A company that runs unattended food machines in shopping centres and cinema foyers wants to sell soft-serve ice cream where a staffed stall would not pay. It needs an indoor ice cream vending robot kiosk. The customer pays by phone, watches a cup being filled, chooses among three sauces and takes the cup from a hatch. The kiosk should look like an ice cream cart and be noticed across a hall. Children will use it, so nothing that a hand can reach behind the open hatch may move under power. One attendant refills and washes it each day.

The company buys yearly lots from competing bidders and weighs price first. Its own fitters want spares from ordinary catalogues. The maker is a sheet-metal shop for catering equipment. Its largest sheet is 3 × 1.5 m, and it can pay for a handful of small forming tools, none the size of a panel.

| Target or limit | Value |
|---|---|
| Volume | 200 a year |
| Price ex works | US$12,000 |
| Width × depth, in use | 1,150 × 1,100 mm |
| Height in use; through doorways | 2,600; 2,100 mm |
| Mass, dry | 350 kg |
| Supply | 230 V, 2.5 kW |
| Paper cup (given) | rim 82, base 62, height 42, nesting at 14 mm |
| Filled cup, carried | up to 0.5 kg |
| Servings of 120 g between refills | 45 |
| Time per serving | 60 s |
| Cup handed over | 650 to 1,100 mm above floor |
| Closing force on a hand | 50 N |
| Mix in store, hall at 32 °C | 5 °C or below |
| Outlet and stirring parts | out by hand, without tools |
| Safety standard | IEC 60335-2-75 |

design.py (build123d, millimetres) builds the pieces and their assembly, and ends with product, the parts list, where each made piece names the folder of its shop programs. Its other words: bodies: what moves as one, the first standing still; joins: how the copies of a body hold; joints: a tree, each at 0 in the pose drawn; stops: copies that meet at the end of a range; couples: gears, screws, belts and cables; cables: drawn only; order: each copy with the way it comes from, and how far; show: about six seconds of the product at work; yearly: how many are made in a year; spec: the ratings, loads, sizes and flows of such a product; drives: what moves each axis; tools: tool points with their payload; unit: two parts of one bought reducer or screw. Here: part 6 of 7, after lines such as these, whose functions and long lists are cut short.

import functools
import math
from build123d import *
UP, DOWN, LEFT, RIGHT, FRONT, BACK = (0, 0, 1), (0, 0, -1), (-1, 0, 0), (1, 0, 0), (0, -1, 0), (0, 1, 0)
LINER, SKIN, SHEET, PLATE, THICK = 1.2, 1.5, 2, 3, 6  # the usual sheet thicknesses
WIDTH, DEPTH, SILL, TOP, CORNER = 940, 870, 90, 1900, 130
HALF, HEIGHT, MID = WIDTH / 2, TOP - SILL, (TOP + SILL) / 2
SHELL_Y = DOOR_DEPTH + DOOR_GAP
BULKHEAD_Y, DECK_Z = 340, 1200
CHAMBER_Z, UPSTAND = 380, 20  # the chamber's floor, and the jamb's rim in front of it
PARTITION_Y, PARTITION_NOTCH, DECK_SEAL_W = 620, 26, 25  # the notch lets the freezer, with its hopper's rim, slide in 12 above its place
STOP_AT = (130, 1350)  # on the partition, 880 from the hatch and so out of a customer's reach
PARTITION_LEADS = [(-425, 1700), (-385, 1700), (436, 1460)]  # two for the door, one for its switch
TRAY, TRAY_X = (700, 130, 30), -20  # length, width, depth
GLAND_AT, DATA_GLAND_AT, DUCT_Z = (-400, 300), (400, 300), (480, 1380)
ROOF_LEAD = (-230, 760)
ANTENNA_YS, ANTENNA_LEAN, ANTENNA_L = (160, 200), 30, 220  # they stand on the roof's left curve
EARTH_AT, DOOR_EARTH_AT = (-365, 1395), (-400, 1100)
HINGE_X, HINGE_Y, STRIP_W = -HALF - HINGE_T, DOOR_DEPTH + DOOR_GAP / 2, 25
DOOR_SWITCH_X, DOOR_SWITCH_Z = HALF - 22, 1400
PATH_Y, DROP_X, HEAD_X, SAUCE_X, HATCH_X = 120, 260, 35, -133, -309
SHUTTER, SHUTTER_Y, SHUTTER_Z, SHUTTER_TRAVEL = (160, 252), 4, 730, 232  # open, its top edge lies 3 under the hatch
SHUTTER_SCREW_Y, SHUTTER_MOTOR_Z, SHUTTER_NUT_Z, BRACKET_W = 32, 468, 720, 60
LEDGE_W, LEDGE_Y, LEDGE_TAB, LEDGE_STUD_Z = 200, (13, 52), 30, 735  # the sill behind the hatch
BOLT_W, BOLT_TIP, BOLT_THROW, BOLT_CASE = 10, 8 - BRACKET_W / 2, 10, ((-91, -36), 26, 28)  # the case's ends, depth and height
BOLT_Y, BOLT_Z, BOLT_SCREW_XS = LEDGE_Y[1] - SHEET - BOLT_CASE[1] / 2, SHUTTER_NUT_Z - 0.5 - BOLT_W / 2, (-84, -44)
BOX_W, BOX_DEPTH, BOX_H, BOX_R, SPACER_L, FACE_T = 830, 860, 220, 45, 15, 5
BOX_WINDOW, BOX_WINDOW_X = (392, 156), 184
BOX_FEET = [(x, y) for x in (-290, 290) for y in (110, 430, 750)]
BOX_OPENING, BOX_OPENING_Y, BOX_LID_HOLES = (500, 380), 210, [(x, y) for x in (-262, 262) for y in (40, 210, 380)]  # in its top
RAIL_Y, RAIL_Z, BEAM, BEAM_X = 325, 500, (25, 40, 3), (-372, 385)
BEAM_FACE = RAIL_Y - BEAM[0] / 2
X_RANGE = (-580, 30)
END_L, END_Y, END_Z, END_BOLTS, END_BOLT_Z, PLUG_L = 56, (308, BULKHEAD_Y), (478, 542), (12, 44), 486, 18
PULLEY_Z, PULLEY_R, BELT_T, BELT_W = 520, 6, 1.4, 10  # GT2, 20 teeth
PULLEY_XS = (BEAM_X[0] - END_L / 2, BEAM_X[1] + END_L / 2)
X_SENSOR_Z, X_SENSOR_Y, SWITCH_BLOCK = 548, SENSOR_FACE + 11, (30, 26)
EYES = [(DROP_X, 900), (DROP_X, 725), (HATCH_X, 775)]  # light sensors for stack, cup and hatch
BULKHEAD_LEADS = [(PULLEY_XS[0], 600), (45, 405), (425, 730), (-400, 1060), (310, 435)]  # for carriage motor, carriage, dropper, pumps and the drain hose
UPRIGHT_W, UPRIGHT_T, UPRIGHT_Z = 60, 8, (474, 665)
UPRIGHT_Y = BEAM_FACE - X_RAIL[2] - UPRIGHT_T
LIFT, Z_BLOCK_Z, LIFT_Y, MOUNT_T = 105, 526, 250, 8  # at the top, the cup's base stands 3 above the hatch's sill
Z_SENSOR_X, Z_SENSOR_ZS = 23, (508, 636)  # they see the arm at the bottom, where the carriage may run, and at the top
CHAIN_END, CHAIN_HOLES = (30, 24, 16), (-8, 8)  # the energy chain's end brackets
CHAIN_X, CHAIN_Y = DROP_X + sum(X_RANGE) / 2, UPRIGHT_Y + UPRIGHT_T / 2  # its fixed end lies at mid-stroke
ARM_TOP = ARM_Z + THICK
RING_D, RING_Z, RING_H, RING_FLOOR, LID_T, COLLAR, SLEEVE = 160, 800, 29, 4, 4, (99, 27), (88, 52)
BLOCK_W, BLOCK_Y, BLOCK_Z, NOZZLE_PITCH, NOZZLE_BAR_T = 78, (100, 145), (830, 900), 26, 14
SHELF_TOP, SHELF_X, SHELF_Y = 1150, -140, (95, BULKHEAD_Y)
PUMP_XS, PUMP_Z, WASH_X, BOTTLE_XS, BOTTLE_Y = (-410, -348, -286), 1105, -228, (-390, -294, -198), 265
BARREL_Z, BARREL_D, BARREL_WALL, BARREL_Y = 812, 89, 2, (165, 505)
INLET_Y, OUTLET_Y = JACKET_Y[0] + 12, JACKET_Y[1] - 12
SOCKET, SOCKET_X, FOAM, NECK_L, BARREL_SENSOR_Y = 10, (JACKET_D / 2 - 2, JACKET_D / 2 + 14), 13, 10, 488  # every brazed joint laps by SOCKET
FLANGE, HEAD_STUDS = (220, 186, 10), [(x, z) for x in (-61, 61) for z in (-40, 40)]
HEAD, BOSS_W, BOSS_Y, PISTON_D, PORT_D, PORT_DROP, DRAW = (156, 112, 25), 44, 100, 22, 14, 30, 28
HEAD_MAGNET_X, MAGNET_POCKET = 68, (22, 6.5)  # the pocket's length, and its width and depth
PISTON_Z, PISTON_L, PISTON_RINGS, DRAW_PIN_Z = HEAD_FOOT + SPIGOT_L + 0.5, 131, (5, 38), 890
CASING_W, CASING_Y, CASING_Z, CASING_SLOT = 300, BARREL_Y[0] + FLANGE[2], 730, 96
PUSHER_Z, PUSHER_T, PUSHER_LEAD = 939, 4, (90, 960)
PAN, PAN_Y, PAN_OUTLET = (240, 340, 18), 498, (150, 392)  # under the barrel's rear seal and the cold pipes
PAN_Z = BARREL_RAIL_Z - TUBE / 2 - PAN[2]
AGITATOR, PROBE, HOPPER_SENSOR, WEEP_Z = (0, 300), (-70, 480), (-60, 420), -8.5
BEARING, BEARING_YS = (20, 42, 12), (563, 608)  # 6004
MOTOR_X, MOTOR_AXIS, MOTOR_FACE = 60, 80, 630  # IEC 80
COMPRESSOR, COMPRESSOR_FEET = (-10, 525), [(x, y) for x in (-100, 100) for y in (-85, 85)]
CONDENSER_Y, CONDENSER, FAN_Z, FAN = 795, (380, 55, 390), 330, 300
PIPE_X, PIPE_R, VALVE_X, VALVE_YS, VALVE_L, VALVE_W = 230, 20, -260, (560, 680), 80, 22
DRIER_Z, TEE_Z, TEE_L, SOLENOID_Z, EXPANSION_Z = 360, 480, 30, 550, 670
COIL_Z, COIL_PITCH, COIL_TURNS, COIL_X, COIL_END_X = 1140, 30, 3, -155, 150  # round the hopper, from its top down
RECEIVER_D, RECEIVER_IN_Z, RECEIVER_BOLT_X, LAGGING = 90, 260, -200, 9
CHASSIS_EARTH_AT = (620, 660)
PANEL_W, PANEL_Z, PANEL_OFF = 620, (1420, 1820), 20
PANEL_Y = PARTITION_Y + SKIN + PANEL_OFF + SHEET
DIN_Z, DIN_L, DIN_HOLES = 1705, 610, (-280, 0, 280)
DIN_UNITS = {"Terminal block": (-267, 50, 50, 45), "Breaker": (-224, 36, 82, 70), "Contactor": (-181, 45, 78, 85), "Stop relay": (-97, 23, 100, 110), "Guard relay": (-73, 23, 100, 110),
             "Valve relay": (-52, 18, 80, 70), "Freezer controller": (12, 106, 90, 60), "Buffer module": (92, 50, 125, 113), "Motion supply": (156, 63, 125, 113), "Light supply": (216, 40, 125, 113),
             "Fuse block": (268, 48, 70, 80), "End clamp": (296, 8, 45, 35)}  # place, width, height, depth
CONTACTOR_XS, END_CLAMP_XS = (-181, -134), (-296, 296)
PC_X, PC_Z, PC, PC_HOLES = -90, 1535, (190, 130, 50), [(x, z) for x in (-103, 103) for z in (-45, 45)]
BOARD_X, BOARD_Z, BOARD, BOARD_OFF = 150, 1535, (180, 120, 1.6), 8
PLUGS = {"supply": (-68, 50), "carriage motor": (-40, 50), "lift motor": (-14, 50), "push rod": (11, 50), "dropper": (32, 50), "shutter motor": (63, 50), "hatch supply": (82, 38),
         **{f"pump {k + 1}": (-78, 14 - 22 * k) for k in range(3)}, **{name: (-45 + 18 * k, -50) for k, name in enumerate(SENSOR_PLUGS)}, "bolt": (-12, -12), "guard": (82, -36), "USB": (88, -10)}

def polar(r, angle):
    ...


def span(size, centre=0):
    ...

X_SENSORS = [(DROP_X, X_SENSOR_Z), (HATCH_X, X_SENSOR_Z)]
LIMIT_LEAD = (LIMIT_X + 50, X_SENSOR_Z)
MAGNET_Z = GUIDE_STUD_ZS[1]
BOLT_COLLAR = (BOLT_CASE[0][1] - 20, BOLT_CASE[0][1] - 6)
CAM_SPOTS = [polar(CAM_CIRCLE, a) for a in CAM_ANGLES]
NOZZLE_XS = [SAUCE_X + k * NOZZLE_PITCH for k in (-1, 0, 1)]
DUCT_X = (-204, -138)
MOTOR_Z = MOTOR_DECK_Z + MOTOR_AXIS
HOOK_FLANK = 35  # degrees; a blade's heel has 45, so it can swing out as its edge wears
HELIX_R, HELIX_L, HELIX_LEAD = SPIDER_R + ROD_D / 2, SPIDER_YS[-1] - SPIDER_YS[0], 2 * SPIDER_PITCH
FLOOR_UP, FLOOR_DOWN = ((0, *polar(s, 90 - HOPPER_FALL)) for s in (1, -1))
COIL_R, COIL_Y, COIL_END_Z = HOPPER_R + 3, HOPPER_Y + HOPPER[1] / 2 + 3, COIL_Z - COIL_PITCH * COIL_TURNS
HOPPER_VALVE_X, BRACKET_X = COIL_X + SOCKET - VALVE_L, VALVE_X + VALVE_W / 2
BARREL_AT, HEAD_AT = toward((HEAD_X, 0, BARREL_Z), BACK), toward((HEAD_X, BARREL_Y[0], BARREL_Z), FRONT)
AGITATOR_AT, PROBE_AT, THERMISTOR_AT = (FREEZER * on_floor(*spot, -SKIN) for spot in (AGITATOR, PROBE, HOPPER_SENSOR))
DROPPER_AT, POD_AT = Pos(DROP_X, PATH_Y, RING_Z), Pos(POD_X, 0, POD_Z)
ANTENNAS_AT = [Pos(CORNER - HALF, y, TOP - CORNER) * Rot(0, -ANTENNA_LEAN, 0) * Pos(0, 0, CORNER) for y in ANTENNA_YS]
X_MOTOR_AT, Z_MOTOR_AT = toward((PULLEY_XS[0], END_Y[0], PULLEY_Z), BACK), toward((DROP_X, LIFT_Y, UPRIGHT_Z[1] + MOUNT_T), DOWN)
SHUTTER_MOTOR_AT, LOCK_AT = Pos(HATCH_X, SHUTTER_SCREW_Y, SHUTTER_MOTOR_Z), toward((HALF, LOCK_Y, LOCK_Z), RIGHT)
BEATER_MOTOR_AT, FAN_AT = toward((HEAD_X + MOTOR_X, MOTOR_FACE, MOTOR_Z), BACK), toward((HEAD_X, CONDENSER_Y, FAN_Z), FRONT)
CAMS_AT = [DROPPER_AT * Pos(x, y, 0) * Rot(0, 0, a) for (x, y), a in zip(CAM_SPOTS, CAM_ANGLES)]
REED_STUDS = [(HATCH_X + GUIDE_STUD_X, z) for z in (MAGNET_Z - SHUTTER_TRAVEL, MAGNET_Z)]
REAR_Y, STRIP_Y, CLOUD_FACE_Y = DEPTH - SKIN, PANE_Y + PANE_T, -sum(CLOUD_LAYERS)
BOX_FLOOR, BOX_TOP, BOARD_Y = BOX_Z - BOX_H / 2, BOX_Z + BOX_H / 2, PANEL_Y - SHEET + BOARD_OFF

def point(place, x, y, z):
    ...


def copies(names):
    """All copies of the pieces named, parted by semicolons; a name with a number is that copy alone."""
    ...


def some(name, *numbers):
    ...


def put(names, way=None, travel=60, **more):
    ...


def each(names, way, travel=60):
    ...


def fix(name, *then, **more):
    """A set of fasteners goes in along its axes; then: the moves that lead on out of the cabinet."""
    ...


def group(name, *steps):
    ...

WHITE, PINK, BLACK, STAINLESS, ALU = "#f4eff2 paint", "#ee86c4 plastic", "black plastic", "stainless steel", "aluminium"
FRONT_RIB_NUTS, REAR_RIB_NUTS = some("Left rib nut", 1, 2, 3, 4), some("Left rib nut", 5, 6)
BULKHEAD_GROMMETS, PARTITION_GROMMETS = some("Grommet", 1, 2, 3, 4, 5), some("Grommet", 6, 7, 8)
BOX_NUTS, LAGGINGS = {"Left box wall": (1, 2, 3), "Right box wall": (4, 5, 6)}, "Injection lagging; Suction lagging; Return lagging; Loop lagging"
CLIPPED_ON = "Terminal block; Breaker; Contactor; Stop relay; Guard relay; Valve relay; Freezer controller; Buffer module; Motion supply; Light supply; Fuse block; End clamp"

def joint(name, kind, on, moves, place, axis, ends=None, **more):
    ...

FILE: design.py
JOINTS = [
    joint("carriage", "slide", "cabinet", "carriage", Pos(DROP_X, BEAM_FACE, RAIL_Z), RIGHT, X_RANGE),
    joint("drive pulley", "hinge", "cabinet", "drive pulley", X_MOTOR_AT, BACK),
    joint("idler", "hinge", "cabinet", "idler", Pos(PULLEY_XS[1], RAIL_Y, PULLEY_Z), BACK),
    joint("lift", "slide", "carriage", "pedestal", Pos(DROP_X, UPRIGHT_Y, Z_BLOCK_Z), UP, (0, LIFT), after={"carriage": HATCH_X - DROP_X}),  # the whole stroke is used at the hatch; under dropper, head and sauces the controller stops it lower
    joint("lift screw", "hinge", "carriage", "lift screw", Z_MOTOR_AT, UP),
    joint("cup release", "hinge", "cabinet", "cam 1", CAMS_AT[0], UP),
    joint("ring gear", "hinge", "cabinet", "ring gear", DROPPER_AT, UP),
    *[joint(f"cam {k}", "hinge", "cabinet", f"cam {k}", CAMS_AT[k - 1], UP) for k in range(2, 7)],
    joint("draw", "slide", "cabinet", "piston", Pos(HEAD_X, PATH_Y, PISTON_Z), UP, (0, DRAW)),
    joint("beater", "hinge", "cabinet", "beater", BARREL_AT * Pos(0, 0, BEARING_YS[0]), BACK),
    joint("beater rotor", "hinge", "cabinet", "beater rotor", BEATER_MOTOR_AT, BACK),
    joint("agitator", "hinge", "cabinet", "agitator", AGITATOR_AT, FLOOR_UP),
    joint("fan", "hinge", "cabinet", "fan", FAN_AT, BACK),
    joint("door", "hinge", "cabinet", "door", Pos(HINGE_X, HINGE_Y, MID), DOWN, (0, 180), after={"lock": 90}),
    joint("lock", "hinge", "door", "lock", LOCK_AT, RIGHT, (0, 90), holds_by=["Lock body-1", "Lock barrel-1"]),
    joint("bolt", "slide", "door", "bolt", Pos(HATCH_X + BOLT_COLLAR[1], BOLT_Y, BOLT_Z), LEFT, (0, BOLT_THROW)),
    joint("shutter", "slide", "door", "shutter", Pos(HATCH_X, SHUTTER_Y, SHUTTER_Z), DOWN, (0, SHUTTER_TRAVEL), after={"bolt": BOLT_THROW}),
    joint("shutter screw", "hinge", "door", "shutter screw", SHUTTER_MOTOR_AT, UP),
]

LIFT_BLOCK_UP, OUT_OF_DOOR = {"Lift block-1": [0, 0, 45]}, [0, -400, 0]
ORDER = [
    group("keeper", put("Keeper plate"), put("Keeper", LEFT)),
    group("bulkhead", put("Bulkhead"), fix("Bulkhead nut"), fix("Sensor nut"), put("Rail pad", BACK)), group("jamb", put("Jamb"), fix("Jamb nut")),
    group("partition", put("Partition"), put("Panel stud", FRONT, 20)), group("chamber floor", put("Chamber floor"), fix("Chamber floor nut")),
    *[group(f"base rail {k}", put(f"Base rail-{k}"), put(some("Base rail nut", k - 1, k + 1), DOWN)) for k in (2, 3)],
    group("rear wall", put("Rear wall"), fix("Rear wall nut"), fix("Floor bracket nut"), put("Earth stud", BACK, 20)), group("roof", put("Roof"), put("Roof stud", DOWN, 35)),
    group("front left rib", put("Wall rib-1"), put(FRONT_RIB_NUTS, LEFT)), group("rear left rib", put("Wall rib-2"), put(REAR_RIB_NUTS, LEFT)), group("front right rib", put("Wall rib-3"), fix("Right rib nut")),
    put("Floor"), put("Castor pad; Base rail-1", UP), put("@base rail 2", UP), put("@base rail 3", UP), put("Left wall", LEFT), put("Right wall", RIGHT), put("@roof", UP),
    put("@front left rib", RIGHT), put("@rear left rib", RIGHT), put("@front right rib", LEFT), put("Wall rib-4", LEFT), put("@keeper", LEFT), put("@bulkhead", BACK, 560), put("@partition", BACK, 560),
    put("@chamber floor", FRONT, 320), put("Hinge strip-1", FRONT), put("@jamb", FRONT), put("@rear wall", BACK),
    *[put(f"Castor fork-{k}; Castor wheel-{k}", DOWN) for k in range(1, 5)], fix("Castor bolt"),
    *[step for k in range(1, 5) for step in (group(f"foot {k}", put(f"Levelling foot-{k}"), put(f"Foot lock nut-{k}", UP, 50)), put(f"@foot {k}", DOWN))],
    put(BULKHEAD_GROMMETS + "; " + PARTITION_GROMMETS, FRONT, 10), put("Grommet-9", UP, 10), put("Cable gland", BACK), put("Gland nut", FRONT, 15), put("Cable duct", path=[[0, -30, 0], [200, 0, 0], [0, 0, -100], [0, 150, 0]]), put("Door gasket", FRONT), fix("Earth nut"),
    put("Door switch", FRONT), fix("Door switch screw"), put("Chain end-1", UP), fix("Fixed chain screw"), put("Emergency stop button", FRONT), put("Ring nut-2", path=[[0, 100, 0], [0, 0, 120], [0, 200, 0]]),

    group("barrel", put("Barrel"), put("Evaporator spiral", FRONT, 320), put("Evaporator jacket-1", RIGHT), put("Evaporator jacket-2", LEFT), put("Jacket ring-1", FRONT), put("Jacket ring-2", BACK), put("Barrel end", BACK), put("Feed tube", UP),
          put("Inlet socket", LEFT, 20), put("Outlet socket", RIGHT, 20), put("Head flange", FRONT)),  # now it is faced and honed
    group("rear pan", put("Rear pan"), put("Rear pan end", UP), put("Pan outlet", DOWN)),
    group("casing", put("Nose casing"), fix("Casing nut"), put("Head switch stud", FRONT, 15)),
    group("hopper", put("Hopper"), put("Agitator boss", FLOOR_DOWN), put("Hopper coil", DOWN, 170)),
    group("top deck", put("Top deck"), fix("Deck nut")), group("valve bracket", put("Valve bracket"), put("Freezer earth stud", RIGHT, 20)),
    group("liquid line", put("Liquid receiver"), put("Liquid pipe", BACK, 20), *each("Link pipe-4; Filter drier; Link pipe-1; Tee; Link pipe-2; Solenoid valve-1; Link pipe-3; Expansion valve-1; Injection pipe", UP, 20),
          put("Branch pipe", BACK, 20), *each("Solenoid valve-2; Riser pipe", UP, 20), put("Expansion valve-2", RIGHT, 20)),
    group("suction line", put("Accumulator"), put("Suction loop", DOWN, 20), *each("Suction tee; Suction pipe", UP, 20), put("Return pipe", BACK, 20), put("Pressure regulator", LEFT, 20),
          put("Bypass pipe", FRONT, 20), *each("Bypass valve; Hot gas pipe", DOWN, 20), put("Discharge tee", BACK, 20)),
    group("spindle", put("Bearing housing"), put("Bearing outer ring-1; Bearing inner ring-1", BACK, 70), put("Outer spacer; Inner spacer", BACK), put("Bearing outer ring-2; Bearing inner ring-2", BACK),
          put("Bearing cap", BACK), fix("Bearing cap screw"), put("Spindle", FRONT, 150), put("Sheave spacer", BACK), put("Key", RIGHT, 15)),
    group("condenser", put("Condenser"), put("Fan frame; Fan rotor", FRONT), fix("Fan screw, thread lock")),
    group("beater motor", put("Motor deck"), put("Beater motor; Beater motor rotor", UP), fix("Beater motor washer"), fix("Beater motor bolt"), put("Beater motor nut", UP, 12), put("Motor sheave", BACK), fix("Sheave set screw, thread lock")),
    group("freezer", put("Skid"), put("Chassis post", UP), put(some("Chassis side tube", 1, 3, 5), LEFT), put(some("Chassis side tube", 2, 4, 6), RIGHT), put(some("Chassis cross tube", 1, 2), FRONT),
          put(some("Chassis cross tube", 3, 4), BACK), put("@rear pan", path=[[0, 0, -30], [400, 0, 0]]), fix("Jack stud"), fix("Accumulator stud"),
          put("Bearing web", UP, 200), put("Nose floor", UP), put("@barrel", FRONT, 380), put("@hopper", UP, 220), put("@casing", path=[[0, 0, FLANGE[1] + 5], [0, -220, 0]]), put("@top deck", UP),
          put("@valve bracket", LEFT), fix("Freezer earth nut"),
          put("Jack nut", UP), put("@beater motor", path=[[0, 0, 46], [450, 0, 0]]),
          *[put(some("Jack lock nut", k, k + 1), path=[[0, 0, 45], [x, 0, 0]]) for k, x in ((1, -100), (3, 100))],
          put("Compressor", path=[[0, 0, 3], [-320, 0, 0]]), fix("Compressor bolt"), put("@condenser", BACK, 150), fix("Condenser bolt"), fix("Skid nut"),
          put("@liquid line", path=[[-45, 0, 0], [0, 175, 0], [-200, 0, 0]]), fix("Valve screw, thread lock"), fix("Receiver bolt"), fix("Receiver nut"),
          put("@suction line", RIGHT, 200), fix("Accumulator nut"), put("Discharge pipe", RIGHT, 160), put("Condenser seal", BACK),
          put("Agitator motor; Agitator shaft", path=[[30 * v for v in FLOOR_DOWN], [0, 120, 0], [200, 0, 0]]), fix("Agitator motor screw, thread lock"), *each("Slinger; Lip seal; Agitator paddle", FLOOR_UP, 220), fix("Paddle screw, nylon patch"),
          put("Small grommet-1", FRONT, 10), put("Level probe", FLOOR_UP, 230), fix("Probe nut"), put("Thermistor; Barrel sensor", DOWN, 20),
          put("Head switch", path=[[0, 220, 0], [220, 0, 0]]), fix("Head switch nut", [0, 200, 0], [220, 0, 0]), put("Hopper insulation", in_place="poured"),
          *[put(foam, in_place="wound") for foam in copies("Barrel insulation; " + LAGGINGS)],
          put("@spindle", BACK, 300), fix("Housing bolt"), put("Beater sheave", path=[[0, 45, 0], [0, 0, 100], [450, 0, 0]]), put("Sheave end plate", BACK), fix("Spindle screw, thread lock"),
          put("V-belt", in_place="wound")),  # the belt is endless, and is laid on with the motor's deck raised
    put("@freezer", path=[[0, 0, 12], [0, 750, 0]]), fix("Skid washer"), fix("Skid bolt, thread lock", [0, 0, 12], [0, 600, 0]), put("Deck seal", BACK), put("Freezer sealant", in_place="poured"),

    group("panel", put("Electrical panel"), put("Board standoff", FRONT, 12), fix("Panel clinch nut"), put("DIN rail", BACK), fix("DIN rail screw"), *each(CLIPPED_ON, BACK),
          put("Computer; Motion board", BACK), fix("Computer screw"), fix("Board screw")),
    put("@panel", BACK, 300), fix("Panel nut"),

    group("carriage motor", put("Carriage motor; Carriage rotor"), put("Drive pulley", BACK), fix("Pulley set screw, thread lock")),
    group("lift", put("Upright"), put("Lift rail; Lift block", FRONT), put(some("Lift rail screw", 2, 3, 4), FRONT, 12), put("Lift rail screw-1", FRONT, 12, aside=LIFT_BLOCK_UP),
          put("Buffer-3; Buffer-4; Home switch-3; Home switch-4", FRONT), fix("Lift switch screw"), put("Belt jaw", BACK), fix("Jaw screw"), put("Chain end-2", DOWN), fix("Moving chain screw, thread lock")),

    group("rail module", put("Beam"), put("Carriage rail; Carriage block", FRONT), fix("Carriage rail screw"), put("Buffer-1; Buffer-2", FRONT), put("Motor end block", LEFT),
          group("idler end", put("Idler end block"), put("Idler pulley", LEFT), fix("Idler pin")), put("@idler end", RIGHT), fix("Plug screw"), put("@carriage motor", FRONT), fix("Carriage motor screw"),
          put("@lift", FRONT), fix("Upright screw, thread lock", aside=LIFT_BLOCK_UP), put("Toothed belt", in_place="threaded"), put("Belt clamp", UP), fix("Belt clamp screw, thread lock"),
          put("Lift arm", FRONT), fix("Arm washer"), fix("Arm screw, thread lock"), put("Lift motor mount", UP), fix("Mount screw"), put("Lift motor; Lift lead screw; Lift lead nut", UP, 205), fix("Lift motor screw"), fix("Lift nut screw, thread lock"),
          put("Pedestal post; Pedestal light", UP), fix("Post screw"), group("pedestal", put("Pedestal top"), put("Pedestal cover", DOWN)), put("@pedestal", UP, 160), put("Cup seat", UP), fix("Seat screw")),
    put("Switch block", FRONT), put("Home switch-1; Home switch-2; Light sensor; Overtravel sensor", FRONT), fix("Sensor screw"), fix("Carriage switch screw"), fix("Overtravel sensor screw"),
    put("@rail module", path=[[0, -40, 0], [-6, 0, 0], OUT_OF_DOOR]), fix("End block washer"), fix("End block bolt"),
    group("drip tray", put("Drip tray"), put("Drip tray end", UP)), put("@drip tray", path=[[0, 0, UPSTAND + 5], OUT_OF_DOOR]),

    group("shelf", put("Sauce shelf"), fix("Pump nut"), put("Sauce pump; Wash switch", FRONT), fix("Pump screw"), put("Ring nut-3", BACK)),
    put("@shelf", path=[[12, 0, 0], [0, -320, 0]]), fix("Shelf side screw", [30, 0, 0], OUT_OF_DOOR), fix("Shelf back screw"),
    group("nozzles", put("Nozzle bar"), put("Sauce nozzle", DOWN)),
    group("sauce block", put("Sauce bracket"), put("Hose guard", UP), put("Sauce cover", DOWN), fix("Sauce cover screw"), fix("Sauce cover nut"), put("@nozzles", DOWN), fix("Nozzle bar screw")),
    put("@sauce block", path=[[12, 0, 0], [0, -150, 0]]), fix("Sauce bracket screw", [30, 0, -50], OUT_OF_DOOR),

    group("beater", put("Beater shaft"), *each(some("Beater spider", 4, 3, 2, 1), FRONT, 350),
          *[put(f"Beater helix-{k}", FRONT, 350, lead=HELIX_LEAD, at=(HEAD_X, 0, BARREL_Z)) for k in (1, 2)], put("Rear seal", BACK, 70),
          *[put(f"Scraper-{k}", (x, 0, z), 20) for k, (x, z) in ((1, polar(1, -HOOK_FLANK)), (2, polar(-1, -HOOK_FLANK)))], fix("Auger pin"), put("Auger", FRONT, 70)),
    put("@beater", FRONT, 420), put("Head stud, thread lock", FRONT, 20),
    group("piston", put("Draw piston"), put("Piston O-ring", DOWN, 45)),
    group("head", put("Freezer head"), put("Nose bush; Head O-ring; Head magnet", BACK), put("Star nozzle", DOWN), fix("Star nozzle screw"), put("Star nozzle knob", RIGHT, 20), put("@piston", UP, 120)),
    group("push rod", put("Push rod bracket"), put("Push rod case; Push rod", UP, 70), fix("Push rod screw")), put("@push rod", FRONT, 130), fix("Pusher bracket screw"),
    group("fascia", put("Fascia"), put("Fascia panel", FRONT)), put("@fascia", FRONT, 130), fix("Fascia screw"),
    put("@head", FRONT, 130), put(some("Knob", 1, 2, 3, 4), FRONT), put("Release pin", RIGHT, 40), put("Air tube", UP, 245),
    group("lid", put("Hopper lid"), put("Knob-5", UP), fix("Lid screw")), put("@lid", UP, 30), put("Sauce bottle", UP),

    group("dropper bracket", put("Dropper bracket"), put("Dropper gusset", DOWN)), put("@dropper bracket", path=[[-12, 0, 0], [0, -160, 0]]), fix("Dropper bracket screw", [-30, 0, -50], OUT_OF_DOOR), put("Cup", UP),
    group("dropper", put("Dropper housing"), put("Dropper motor; Dropper shaft", DOWN), fix("Dropper motor screw"), put("Ring gear", UP), put("Cup cam", UP), put("Dropper lid", UP), put("Cup stack", UP), put("Cup tube", UP, 760)),
    put("@dropper", path=[[0, 0, 60], [0, -200, 0]]), fix("Dropper screw"), fix("Dropper nut"), put("Tube steady", path=[[0, 0, 140], [-20, 0, 0], OUT_OF_DOOR]), fix("Steady screw", [-30, 0, 0], OUT_OF_DOOR),

    group("pod", put("Pod rim"), *each("Pod wall", BACK), fix("Pod stud"), put("Window pane", BACK, 80), put("Long clamp strip; Short clamp strip", BACK, 70), put("Pod spacer", BACK, 70), put("Light strip", BACK), put("Strip clip", BACK)),
    group("shutter", put("Shutter bracket"), fix("Shutter bracket nut"), put("Shutter", FRONT), put("Shutter lip", FRONT), put("Shutter magnet", BACK), fix("Shutter screw, nylon patch"), put("Shutter guide-1", LEFT), put("Shutter guide-2", RIGHT)),
    group("sill", put("Hatch sill"), put("Shutter lock; Shutter bolt", DOWN), fix("Shutter lock screw, thread lock")),
    *[group(f"screen bar {k}", put(f"Screen bar-{k}"), put(some("Screen bar nut", 2 * k - 1, 2 * k), BACK)) for k in (1, 2)],
    group("door", put("Door skin"), put("Left door rim", BACK), put("Right door rim", BACK), put("Hinge strip-2", RIGHT), put("Switch target", LEFT), put("Door flange", BACK), put("Door stud; Short door stud", FRONT, 22),
          *[put(f"@screen bar {k}", path=[[0, 5, 0], [-20, 0, 0], [0, 80, 0]]) for k in (1, 2)], fix("Screen bar screw, thread lock"),
          put("Touchscreen", FRONT), fix("Screen screw, thread lock"), put("@pod", FRONT, 80), fix("Pod nut", [-15, 0, -15], [0, 80, 0]), put("Screen bezel; Hatch bezel; Instruction panel; Cart ornament", FRONT), fix("Wheel screw"),
          put("@shutter", BACK), put("Shutter motor mount; Shutter stop; Shutter home switch", BACK), fix("Door stud nut"),
          put("Shutter motor; Shutter lead screw; Shutter lead nut", DOWN, 280), fix("Shutter motor screw, thread lock"), fix("Shutter nut screw, thread lock"), put("@sill", BACK), fix("Sill nut"),
          put("Lock body; Lock barrel", RIGHT), put("Ring nut-1", LEFT), put("Lock hook", LEFT, 20), fix("Hook screw, thread lock"),
          *[put(f"Cabinet hinge leaf-{k}; Door hinge leaf-{k}", LEFT) for k in range(1, 5)], fix("Door hinge screw")),
    put("@door", path=[[0, 0, 22], OUT_OF_DOOR]), fix("Cabinet hinge screw"),

    *[group(wall.lower(), put(wall), put(some("Box lid nut", *numbers), DOWN, 20)) for wall, numbers in BOX_NUTS.items()],
    group("light box", put("@left box wall"), put("@right box wall", RIGHT), put("Lamp carrier", FRONT, 120), put("Front box face", FRONT), put("Box back", BACK), put("Box plinth", DOWN), put("Grommet-10", DOWN, 10), put("Small grommet-2", FRONT, 10),
          put("Front box window", path=[[0, 25, 0], [-BOX_WINDOW_X, 0, 0], [0, 0, 250]]), put("Sign light-1", path=[[0, -20, 0], [-BOX_WINDOW_X, 0, 0], [0, 0, 250]])),
    group("cloud plate", put("Cloud plate"), put("Cloud stud", FRONT, 35)),
    group("cloud sign", put("Cloud back"), put("@cloud plate", FRONT), *each("Sign light-2; Cloud wall; Cloud face; Cloud relief; Long ribbon; Short ribbon", FRONT), put(some("Sign spacer", 1, 2, 3), BACK)),
    put(some("Sign spacer", *range(4, 10)), UP), put("@light box", UP),
    *[put(f"{name}-{k}", path=[[0, 0, 30], [-x, BOX_OPENING_Y - y, 0], [0, 0, BOX_H]]) for name in ("Box foot washer", "Box foot nut") for k, (x, y) in enumerate(BOX_FEET, 1)],  # by hand, through the box's opening
    put("@cloud sign", FRONT), fix("Cloud nut", [150, 15, 0], [0, 0, 200]), put("Box lid", UP), fix("Box lid screw"), put("Antenna", LEFT),
    put("Service panel; Electrics cover", BACK), fix("Service panel screw"),
    put("Floor bracket", BACK, 30), fix("Floor bracket screw"),  # on site
]


def cable(d, *runs, finish="black rubber"):
    """Each run is a body's name and the corners on it; between two runs the cable hangs free. Corners are bent to four diameters."""
    through = []
    for body, *corners in runs:
        corners = [Vector(p) for p in corners]
        for a, b in zip(corners, corners[1:]):
            way, bend = (b - a).normalized(), min(4 * d, (b - a).length / 2 - 0.5)
            through += [[body, tuple(p), tuple(way)] for p in (a + way * bend * (a is not corners[0]), b - way * bend * (b is not corners[-1]))]
    return {"d": d, "finish": finish, "through": through}


def fixed(d, *corners, finish="black rubber"):
    return cable(d, ("cabinet", *corners), finish=finish)


def terminal(name, side, x=0, y=20):
    """A terminal on the top (1) or the underside of a unit on the DIN rail."""
    place, _, high, _ = DIN_UNITS[name]
    return place + x, PANEL_Y + y, DIN_Z + side * high / 2


def plug(name):
    return BOARD_X - PLUGS[name][0], BOARD_Y + BOARD[2], BOARD_Z + PLUGS[name][1]


def link(d, a, b, z):
    """A wire from terminal to terminal, along the panel at the height z."""
    return fixed(d, a, (*a[:2], z), (*b[:2], z), b, finish="grey rubber")


def board_lead(d, start, name):
    """From a terminal to a plug of the motion board."""
    x, _, z = plug(name)
    return fixed(d, start, (*start[:2], UNDER), (x, start[1], UNDER), (x, start[1], z), plug(name))


def trunk(start, lane, x, z):
    """From a plug or terminal to its lane in the loom, across to x and on to the height z."""
    y = LOOM_Y + 6 * lane
    a, b, c = plug(start) if start in PLUGS else start
    first = [(a, b, c), (a, y, c)] if start in PLUGS else [start, (a, b, c - 30), (a, y, c - 30)]
    return *first, (a, y, LOOM_Z), (x, y, LOOM_Z), (x, y, z)


def sensor_lead(start, lane, x, z, y=BULKHEAD_Y):
    way = trunk(start, lane, math.copysign(LOOM_X, x), z)
    return fixed(3.5, *way, (way[-1][0], 365, z), (x, 365, z), (x, y, z))


def shelf_lead(start, lane, k, x, y):
    """To a pump or a switch under the sauce shelf."""
    a, b = (p + q for p, q in zip(BULKHEAD_LEADS[3], polar(5.5, 72 * k)))
    way = trunk(start, lane, -LOOM_X, b)
    return fixed(4, *way, (-LOOM_X, 440, b), (a, 400, b), (a, 280, b), (x, 200, PUMP_Z), (x, y, PUMP_Z))


def carriage_lead(d, start, lane, k, *on):
    """High-flex cable: through the energy chain, tied to both of its ends, then up beside the upright."""
    (x, z), y, side, (low, high) = BULKHEAD_LEADS[1], CHAIN_Y + 4.5 * (k - 1), DROP_X + 38 + 5 * k, CHAIN_ZS
    z += 5 * (k - 1)
    way = trunk(start, lane, LOOM_X, z)
    return cable(d, ("cabinet", *way, (LOOM_X, 380, z), (x, 380, z), (x, y, z), (CHAIN_X + 25, y, low), (CHAIN_X - 20, y, low)),
                 ("carriage", (DROP_X - 20, y, high), (side, y, high), (side, y, on[0][1][2]), *on[0][1:]), *on[1:])


def door_lead(d, start, lane, k, *corners, finish="black rubber"):
    """Through the partition, and in a loop across the hinge side."""
    x, z = (p + q for p, q in zip(PARTITION_LEADS[k // 4], polar(5, 90 * k + 20)))
    way = trunk(start, lane, x, z)
    return cable(d, ("cabinet", *way, (x, 170, z), (x, 170, DOOR_LOOP_Z)), ("door", (x, 20, DOOR_LOOP_Z), (x, 20, DOOR_LOOP_Z + 60), (x + 60, 20, DOOR_LOOP_Z + 60), (x + 60, 20, corners[0][2]), *corners), finish=finish)


def duct_lead(d, start, k, *corners):
    """A mains cable from the panel down the duct."""
    x, y, z = GLAND_AT[0] + (-9, 9, 9)[k], REAR_Y - (29, 29, 11)[k], 1620 + 11 * k
    return fixed(d, start, (*start[:2], z), (x, start[1], z), (x, y, 1440), (x, y, DUCT_Z[0] - 50), (x + 60, 700, DUCT_Z[0] - 50), *corners)


def freezer_lead(start, lane, *corners):
    """To a part of the freezer, past the right side of its chassis."""
    z = corners[0][2]
    way = trunk(start, lane, 300, z)
    return fixed(4, *way, (300, corners[0][1], z), *corners)


def sign_lead(k, *corners):
    (x, y), start = ROOF_LEAD, terminal("Fuse block", 1, 8 * k, 40)
    x, y, z = x - 3 + 6 * k, y + 4, TOP - 40 - 8 * k
    return fixed(4, start, (*start[:2], z), (x, start[1], z), (x, y, z), (x, y, corners[0][2]), *corners)


def antenna_lead(k):
    """Under the light box to the roof's grommet, and down to the computer."""
    foot, bend = (ANTENNAS_AT[k] * Pos(out, 0, 3) for out in (14, 44))
    x, y, z, end = ROOF_LEAD[0] + 3 - 6 * k, ROOF_LEAD[1] - 4, TOP + SPACER_L / 2, PC_Z + 15 * k
    return fixed(3, foot.position, (bend.position.X, ANTENNA_YS[k], z), (x, ANTENNA_YS[k], z), (x, y, z), (x, y, end), (x, PANEL_Y + 20, end), (PC_X - PC[0] / 2, PANEL_Y + 20, end))


def sauce_hoses(k):
    bottle, pump, nozzle, y, low = BOTTLE_XS[k], PUMP_XS[k], NOZZLE_XS[k], SHELF_Y[0] - 13, PUMP_Z - 80 + 10 * k
    down = DUCT_X[0] + 24 + 16 * k
    return [fixed(8, (bottle, BOTTLE_Y, SHELF_TOP + 225), (bottle, BOTTLE_Y, SHELF_TOP + 270), (pump, y, SHELF_TOP + 270), (pump, y, PUMP_Z + 28), finish="white silicone hose"),
            fixed(8, (pump, y, PUMP_Z - 28), (pump, y, low), (down, PATH_Y + 2, low), (down, PATH_Y + 2, BLOCK_Z[1] + 25), (nozzle, PATH_Y, BLOCK_Z[1] - 22), (nozzle, PATH_Y, BLOCK_Z[0] + 28), finish="white silicone hose")]


LOOM_X, LOOM_Y, LOOM_Z, DOOR_LOOP_Z, OVER, UNDER = 436, 712, 1410, 1500, 1795, 1612
SECOND = CONTACTOR_XS[1] - CONTACTOR_XS[0]
PC_TOP, PC_BOTTOM = ((PC_X, PANEL_Y + 20, PC_Z + s * PC[1] / 2) for s in (1, -1))
EARTH, REED_X, COMPRESSOR_BOX = (EARTH_AT[0], REAR_Y - 8, EARTH_AT[1]), REED_STUDS[0][0] - 9.5, (HEAD_X + COMPRESSOR[0] - 108, COMPRESSOR[1], 250)
COIL_TIP, HOPPER_BULB = (HEAD_X + VALVE_X - 66, SOLENOID_Z + VALVE_L / 2), (HEAD_X + HOPPER_VALVE_X + VALVE_L / 2, HEAD_X + COIL_END_X - 18)
CHAIN_ZS, BESIDE_SILL = (CHAMBER_Z + 10, UPRIGHT_Z[0] - 10), span(LEDGE_W + 2 * LEDGE_TAB + 14, HATCH_X)
PAN_HOSE, WEEP = (HEAD_X + PAN_OUTLET[0], PAN_OUTLET[1]), Vector(point(AGITATOR_AT, 0, 31, WEEP_Z))

# Supply rails
#   230 V 16 A: cord, Breaker, Terminal block; from there both Contactors, the Freezer controller and both supplies. Earth goes to the studs in cabinet, door and freezer.
#   24 V 10 A, from the Motion supply:
#     always on: the Buffer module, and through the Fuse block (2 A) the Freezer controller's logic and Contactor-1;
#     behind the Stop relay: the Motion board's hatch rail (2 A fuse: shutter, its lock, sensors, 5 V), the coil of Contactor-2, and through the Fuse block (2 A) the agitator;
#     behind Stop relay and Guard relay: the Motion board's motion rail (4 A fuse: carriage, lift, push rod, dropper, pumps) and the coil of the Valve relay.
#   12 V 15 A: Light supply, through the Fuse block (5 A a way), to Computer, Touchscreen, Light strip, Sign lights and Pedestal light.
# Motors
#   Carriage motor 1.5 A and Lift motor 1 A: DRV8825 drivers, which bear 1.5 A without a heat sink. Shutter motor 0.27 A: A4988. All are switched off between sales; cables of 4 x 0.5 mm2.
#   Push rod 0.9 A (2 A stalled): DRV8871 bridge, through the Valve relay; its potentiometer and signal contact share the cable. Dropper motor (Hall encoder in the same cable), Sauce pumps and Shutter lock: MOSFET switches.
#   Compressor 6 A with fan motor: Contactor-1. Beater motor 5 A: Contactor-2. Solenoid valves and Agitator motor: outputs of the Freezer controller.
# Sensors
#   Four Home switches, three Light sensors and the shutter's two reed switches: inputs of the Motion board. Level probe, Thermistor and Barrel sensor: Freezer controller. Antennas: Computer.
# Stop circuit
#   Emergency stop button, Door switch, Head switch and Overtravel sensor drop the Stop relay: everything stands but compressor and fan, which lie behind screwed panels and keep the mix cold.
#   The Wash switch bridges the Door switch only while its key is held, for draining and rinsing. It bridges nothing else: with the head off, the beater cannot run.
#   The Guard relay holds only while the shutter's upper reed switch and its lock's contact are both closed: nothing in the chamber has power while the hatch is unlocked or open.
#   The Shutter lock draws its current through the push rod's signal contact, so the hatch stays locked until the draw valve is shut.
#   When the Valve relay drops, at a stop or a power cut, it puts the Buffer module on the push rod, which shuts the draw valve in 2 s and stops on its end switch.
#   While the beater stands, the Freezer controller keeps the barrel's valve shut and cools only the hopper, on the Bypass valve: about 3 minutes in 15, and never within 5 of the last run.
CABLES = [
    fixed(9.5, (GLAND_AT[0], DEPTH + 350, 5), (GLAND_AT[0], DEPTH + 150, 5), (GLAND_AT[0], DEPTH + 90, GLAND_AT[1]), (GLAND_AT[0], 820, GLAND_AT[1]), (GLAND_AT[0], 820, 380), (GLAND_AT[0] - 9, REAR_Y - 11, 440),
          (GLAND_AT[0] - 9, REAR_Y - 11, 1480), (GLAND_AT[0] - 9, PANEL_Y + 20, 1580), (DIN_UNITS["Breaker"][0], PANEL_Y + 20, 1580), terminal("Breaker", -1)),
    link(4, terminal("Breaker", 1), terminal("Terminal block", 1, 15), OVER - 15),
    *[link(4, terminal("Terminal block", 1, 5 - 6 * k, 8 + 5 * k), terminal(name, 1, x, 8 + 5 * k), OVER + 2 * k)
      for k, (name, x) in enumerate((("Contactor", 0), ("Contactor", SECOND), ("Freezer controller", 0), ("Motion supply", 0), ("Light supply", 0)))],
    fixed(4, terminal("Terminal block", -1), (DIN_UNITS["Terminal block"][0], PANEL_Y + 20, EARTH[2]), (EARTH[0] + 40, EARTH[1] - 6, EARTH[2]), EARTH, finish="green rubber"),
    fixed(4, terminal("Terminal block", -1, 15, 10), (DIN_UNITS["Terminal block"][0] + 15, PANEL_Y + 10, 1300), (-330, CHASSIS_EARTH_AT[0], 1100), (-330, *CHASSIS_EARTH_AT),
          (HEAD_X + BRACKET_X - 9, *CHASSIS_EARTH_AT), finish="green rubber"),
    door_lead(4, terminal("Terminal block", -1, -15), 22, 3, (DOOR_EARTH_AT[0], 20, DOOR_EARTH_AT[1] + 60), (DOOR_EARTH_AT[0], SKIN + 5, DOOR_EARTH_AT[1]), finish="green rubber"),
    link(4, terminal("Motion supply", -1), terminal("Stop relay", -1, 6), UNDER),
    link(4, terminal("Motion supply", -1, -20, 30), terminal("Buffer module", -1, 0, 30), UNDER),
    link(4, terminal("Motion supply", -1, 20, 45), terminal("Fuse block", -1, -21, 45), UNDER),
    link(3, terminal("Fuse block", 1, -21, 52), terminal("Freezer controller", 1, 45, 36), OVER),
    link(3, terminal("Stop relay", 1, 6, 60), terminal("Fuse block", 1, -15, 46), OVER + 15),
    link(3, terminal("Fuse block", -1, -15, 38), terminal("Freezer controller", -1, 45, 38), UNDER),
    link(4, terminal("Stop relay", 1, -6, 70), terminal("Guard relay", 1, 6, 70), OVER),
    link(3, terminal("Guard relay", 1, -6, 45), terminal("Valve relay", 1, 4, 45), OVER),
    link(4, terminal("Buffer module", 1, 0, 40), terminal("Valve relay", 1, -4, 40), OVER + 8),
    link(3, terminal("Stop relay", 1), terminal("Contactor", 1, SECOND + 12, 45), OVER - 15),
    link(3, terminal("Freezer controller", 1, -30, 35), terminal("Contactor", 1, 12, 35), OVER - 15),
    link(3, terminal("Freezer controller", 1, -45, 25), terminal("Stop relay", 1, 6, 25), OVER - 15),
    board_lead(5, terminal("Guard relay", -1, 6, 50), "supply"), board_lead(4, terminal("Stop relay", -1, -6, 56), "hatch supply"),
    board_lead(3, terminal("Guard relay", -1, -6, 62), "guard"), board_lead(4, terminal("Valve relay", -1, 4, 42), "push rod"),
    link(5, terminal("Light supply", 1, 10, 45), terminal("Fuse block", 1, -6, 45), OVER + 5),
    link(4, terminal("Fuse block", -1, -6, 10), PC_TOP, UNDER + 15),
    fixed(6, (DATA_GLAND_AT[0], DEPTH + 350, 3), (DATA_GLAND_AT[0], DEPTH + 150, 3), (DATA_GLAND_AT[0], DEPTH + 90, DATA_GLAND_AT[1]), (DATA_GLAND_AT[0], REAR_Y - 36, DATA_GLAND_AT[1]),
          (DATA_GLAND_AT[0], REAR_Y - 36, PANEL_Z[0] + 10), (PC_X + 50, REAR_Y - 36, PANEL_Z[0] + 10), (PC_X + 50, PC_BOTTOM[1], PANEL_Z[0] + 10), (PC_X + 50, *PC_BOTTOM[1:]), finish="grey rubber"),  # network
    link(4, terminal("Freezer controller", -1, -25, 35), (PC_X + 40, PANEL_Y + 35, PC_TOP[2]), UNDER + 18),
    fixed(4, (PC_X + PC[0] / 2, PANEL_Y + 20, plug("USB")[2]), Vector(plug("USB")) + (0, 1, 0)),
    antenna_lead(0), antenna_lead(1),

    duct_lead(8, terminal("Contactor", -1, 0, 30), 0, (-349, 470, COMPRESSOR_BOX[2]), (-140, 470, COMPRESSOR_BOX[2]), (-140, *COMPRESSOR_BOX[1:]), COMPRESSOR_BOX),
    duct_lead(8, terminal("Contactor", -1, SECOND, 40), 1, (-300, 450, 530), (-20, 450, MOTOR_Z + 95), (-20, MOTOR_FACE - 85, MOTOR_Z + 95), (HEAD_X + MOTOR_X - 40, MOTOR_FACE - 85, MOTOR_Z + 95)),
    duct_lead(6, terminal("Freezer controller", -1, -40, 10), 2, (COIL_TIP[0] - 40, VALVE_YS[1], COIL_TIP[1]), (COIL_TIP[0], VALVE_YS[1], COIL_TIP[1])),
    fixed(5, (COIL_TIP[0] + 15, VALVE_YS[1] - 17, COIL_TIP[1]), (COIL_TIP[0] + 15, VALVE_YS[0] + 17, COIL_TIP[1])),
    # The expansion valves' capillaries; their bulbs, strapped to the suction pipe and the coil's end, are not drawn
    fixed(2, (HEAD_X + VALVE_X - 35, VALVE_YS[0], EXPANSION_Z + VALVE_L / 2), (HEAD_X + VALVE_X - 50, VALVE_YS[0], EXPANSION_Z + VALVE_L / 2), (HEAD_X + VALVE_X - 50, OUTLET_Y, 890), (HEAD_X + 120, OUTLET_Y, 890),
          (HEAD_X + 120, OUTLET_Y, BARREL_Z + 5 + LAGGING), finish="copper"),
    fixed(2, (HOPPER_BULB[0], COIL_Y - 35, COIL_Z), (HOPPER_BULB[0], COIL_Y - 55, COIL_Z), (HOPPER_BULB[0], COIL_Y - 55, 965), (HOPPER_BULB[0], COIL_Y + 35, 965), (HOPPER_BULB[1], COIL_Y + 35, 965),
          (HOPPER_BULB[1], COIL_Y + 35, COIL_END_Z), (HOPPER_BULB[1], COIL_Y + 3, COIL_END_Z), finish="copper"),
    # Drains: the agitator's weep hole into the rear pan, and the rear pan into the drip tray
    fixed(6, WEEP, WEEP + (0, 41, 0), WEEP + (0, 41, -70), (HEAD_X - 110, 440, 905), (HEAD_X - 110, 440, PAN_Z + 12), finish="white silicone hose"),
    fixed(14, (*PAN_HOSE, PAN_Z + SKIN - 20), (*PAN_HOSE, 590), (BULKHEAD_LEADS[4][0], PAN_HOSE[1], 525), (BULKHEAD_LEADS[4][0], PAN_HOSE[1], BULKHEAD_LEADS[4][1] + 3),
          (BULKHEAD_LEADS[4][0], PATH_Y + 50, CHAMBER_Z + TRAY[2] + 12), finish="white silicone hose"),
    fixed(6, (COMPRESSOR_BOX[0] + 10, COMPRESSOR[1] + 30, 250), (COMPRESSOR_BOX[0] + 10, 680, 250), (HEAD_X, 680, FAN_Z), (HEAD_X, CONDENSER_Y - 69, FAN_Z)),
    freezer_lead(terminal("Freezer controller", -1, 0, 35), 0, (HEAD_X + 45, 600, 900), (HEAD_X + 45, AGITATOR[1], 900), (HEAD_X + AGITATOR[0], AGITATOR[1], 900), point(AGITATOR_AT, 0, 0, -73)),
    freezer_lead(terminal("Freezer controller", -1, 10, 35), 1, (HEAD_X + PROBE[0], 600, 940), (HEAD_X + PROBE[0], PROBE[1], 940), point(PROBE_AT, 0, 0, SKIN - 16)),
    freezer_lead(terminal("Freezer controller", -1, 20, 35), 2, (HEAD_X + HOPPER_SENSOR[0], 590, 948), (HEAD_X + HOPPER_SENSOR[0], HOPPER_SENSOR[1], 948), point(THERMISTOR_AT, 0, 0, -5)),
    freezer_lead(terminal("Freezer controller", -1, 30, 35), 3, (HEAD_X + 150, 600, 780), (HEAD_X + 150, BARREL_SENSOR_Y, 780), (HEAD_X + 150, BARREL_SENSOR_Y, 720), (HEAD_X, BARREL_SENSOR_Y, 720),
                 (HEAD_X, BARREL_SENSOR_Y, BARREL_Z - BARREL_D / 2 - 5)),
    freezer_lead(terminal("Valve relay", -1, -4, 30), 4, (HEAD_X + PUSHER_LEAD[0], 610, PUSHER_LEAD[1]), (HEAD_X + PUSHER_LEAD[0], PATH_Y, PUSHER_LEAD[1]), (HEAD_X + PUSHER_LEAD[0], PATH_Y, PUSHER_Z + 145), (HEAD_X + 66, PATH_Y, PUSHER_Z + 145)),
    freezer_lead(terminal("Stop relay", -1, 6, 64), 5, (HEAD_X + 100, 600, 860), (HEAD_X + 100, 220, 860), *[(HEAD_X + HEAD_MAGNET_X, CASING_Y + SHEET + 3.5, z) for z in (860, BARREL_Z + 14)]),

    fixed(5, *trunk("carriage motor", 3, -LOOM_X, BULKHEAD_LEADS[0][1]), (-LOOM_X, 440, BULKHEAD_LEADS[0][1]), (PULLEY_XS[0], 400, BULKHEAD_LEADS[0][1]), (PULLEY_XS[0], END_Y[0] - 42, BULKHEAD_LEADS[0][1]), (PULLEY_XS[0], END_Y[0] - 42, PULLEY_Z + 26)),
    # The energy chain, 470 long, bends at a radius of 38 and unrolls on the chamber's floor; it is drawn as a hose
    cable(16, ("cabinet", *[(CHAIN_X - x, CHAIN_Y, CHAIN_ZS[0]) for x in (CHAIN_END[0] / 2, 35)]), ("carriage", *[(DROP_X - x, CHAIN_Y, CHAIN_ZS[1]) for x in (35, CHAIN_END[0] / 2)]), finish=BLACK),
    carriage_lead(4.5, "lift motor", 0, 2, ("carriage", (DROP_X + 48, LIFT_Y, UPRIGHT_Z[1] + MOUNT_T + 28), (DROP_X + 26, LIFT_Y, UPRIGHT_Z[1] + MOUNT_T + 28))),
    carriage_lead(3, "lift ends", 1, 1, ("carriage", (DROP_X + Z_SENSOR_X + 6, UPRIGHT_Y - 5, Z_SENSOR_ZS[1]))),
    cable(3, ("carriage", (DROP_X + Z_SENSOR_X, UPRIGHT_Y - 8, Z_SENSOR_ZS[1] - 14), (DROP_X + Z_SENSOR_X, UPRIGHT_Y - 8, Z_SENSOR_ZS[0] + 14))),
    carriage_lead(3, terminal("Fuse block", -1, 0, 30), 2, 0, ("carriage", (DROP_X + 38, 262, 590), (DROP_X + 38, 250, 590)), ("pedestal", (DROP_X + 25, 190, ARM_TOP + 2), (DROP_X + 25, PATH_Y + 25, ARM_TOP + 2))),
    sensor_lead("hatch end", 4, *X_SENSORS[1], X_SENSOR_Y), sensor_lead("hatch", 5, *EYES[2]), sensor_lead("dropper end", 6, *X_SENSORS[0], X_SENSOR_Y), sensor_lead("cup", 7, *EYES[1]), sensor_lead("stack", 8, *EYES[0]),
    sensor_lead(terminal("Stop relay", -1, 0, 60), 9, *LIMIT_LEAD),
    fixed(5, *trunk("dropper", 10, *BULKHEAD_LEADS[2]), (BULKHEAD_LEADS[2][0], PATH_Y + CAM_SPOTS[0][1], BULKHEAD_LEADS[2][1]), (DROP_X + 110, PATH_Y + CAM_SPOTS[0][1], RING_Z - 35), (DROP_X + CAM_SPOTS[0][0] + 12, PATH_Y + CAM_SPOTS[0][1], RING_Z - 35)),
    *[shelf_lead(f"pump {k + 1}", 11 + k, k, x, SHELF_Y[0] + 48) for k, x in enumerate(PUMP_XS)],
    fixed(4, *trunk(terminal("Stop relay", -1, 0, 68), 14, *STOP_AT), (STOP_AT[0], PARTITION_Y + 40, STOP_AT[1])), shelf_lead(terminal("Stop relay", -1, -6, 72), 15, 4, WASH_X, SHELF_Y[0] + 40),
    fixed(4, *trunk(terminal("Stop relay", -1, 6, 72), 16, *PARTITION_LEADS[2]), (LOOM_X, 200, PARTITION_LEADS[2][1]), (LOOM_X - 6, SHELL_Y - 8, PARTITION_LEADS[2][1]), (DOOR_SWITCH_X, SHELL_Y - 6, DOOR_SWITCH_Z + 40),
          (DOOR_SWITCH_X, SHELL_Y - 6, DOOR_SWITCH_Z + 14)),

    door_lead(5, "shutter motor", 17, 0, (BESIDE_SILL[0], 20, 1030), (BESIDE_SILL[0], 20, 395), (HATCH_X + 60, SHUTTER_SCREW_Y, 395), (HATCH_X + 60, SHUTTER_SCREW_Y, SHUTTER_MOTOR_Z - 34), (HATCH_X + 26, SHUTTER_SCREW_Y, SHUTTER_MOTOR_Z - 34)),
    door_lead(4, "bolt", 18, 1, (BESIDE_SILL[0], BOLT_Y, 1045), (BESIDE_SILL[0], BOLT_Y, BOLT_Z), (HATCH_X + BOLT_CASE[0][0], BOLT_Y, BOLT_Z)),
    door_lead(3.5, "shutter ends", 19, 2, (BESIDE_SILL[1], 15, 1060), (BESIDE_SILL[1], 15, 455), (REED_X, 15, 455), (REED_X, 15, MAGNET_Z - SHUTTER_TRAVEL - 14)),
    cable(3, ("door", (REED_X, 15, MAGNET_Z - 14), (REED_X, 15, MAGNET_Z - SHUTTER_TRAVEL + 14))),
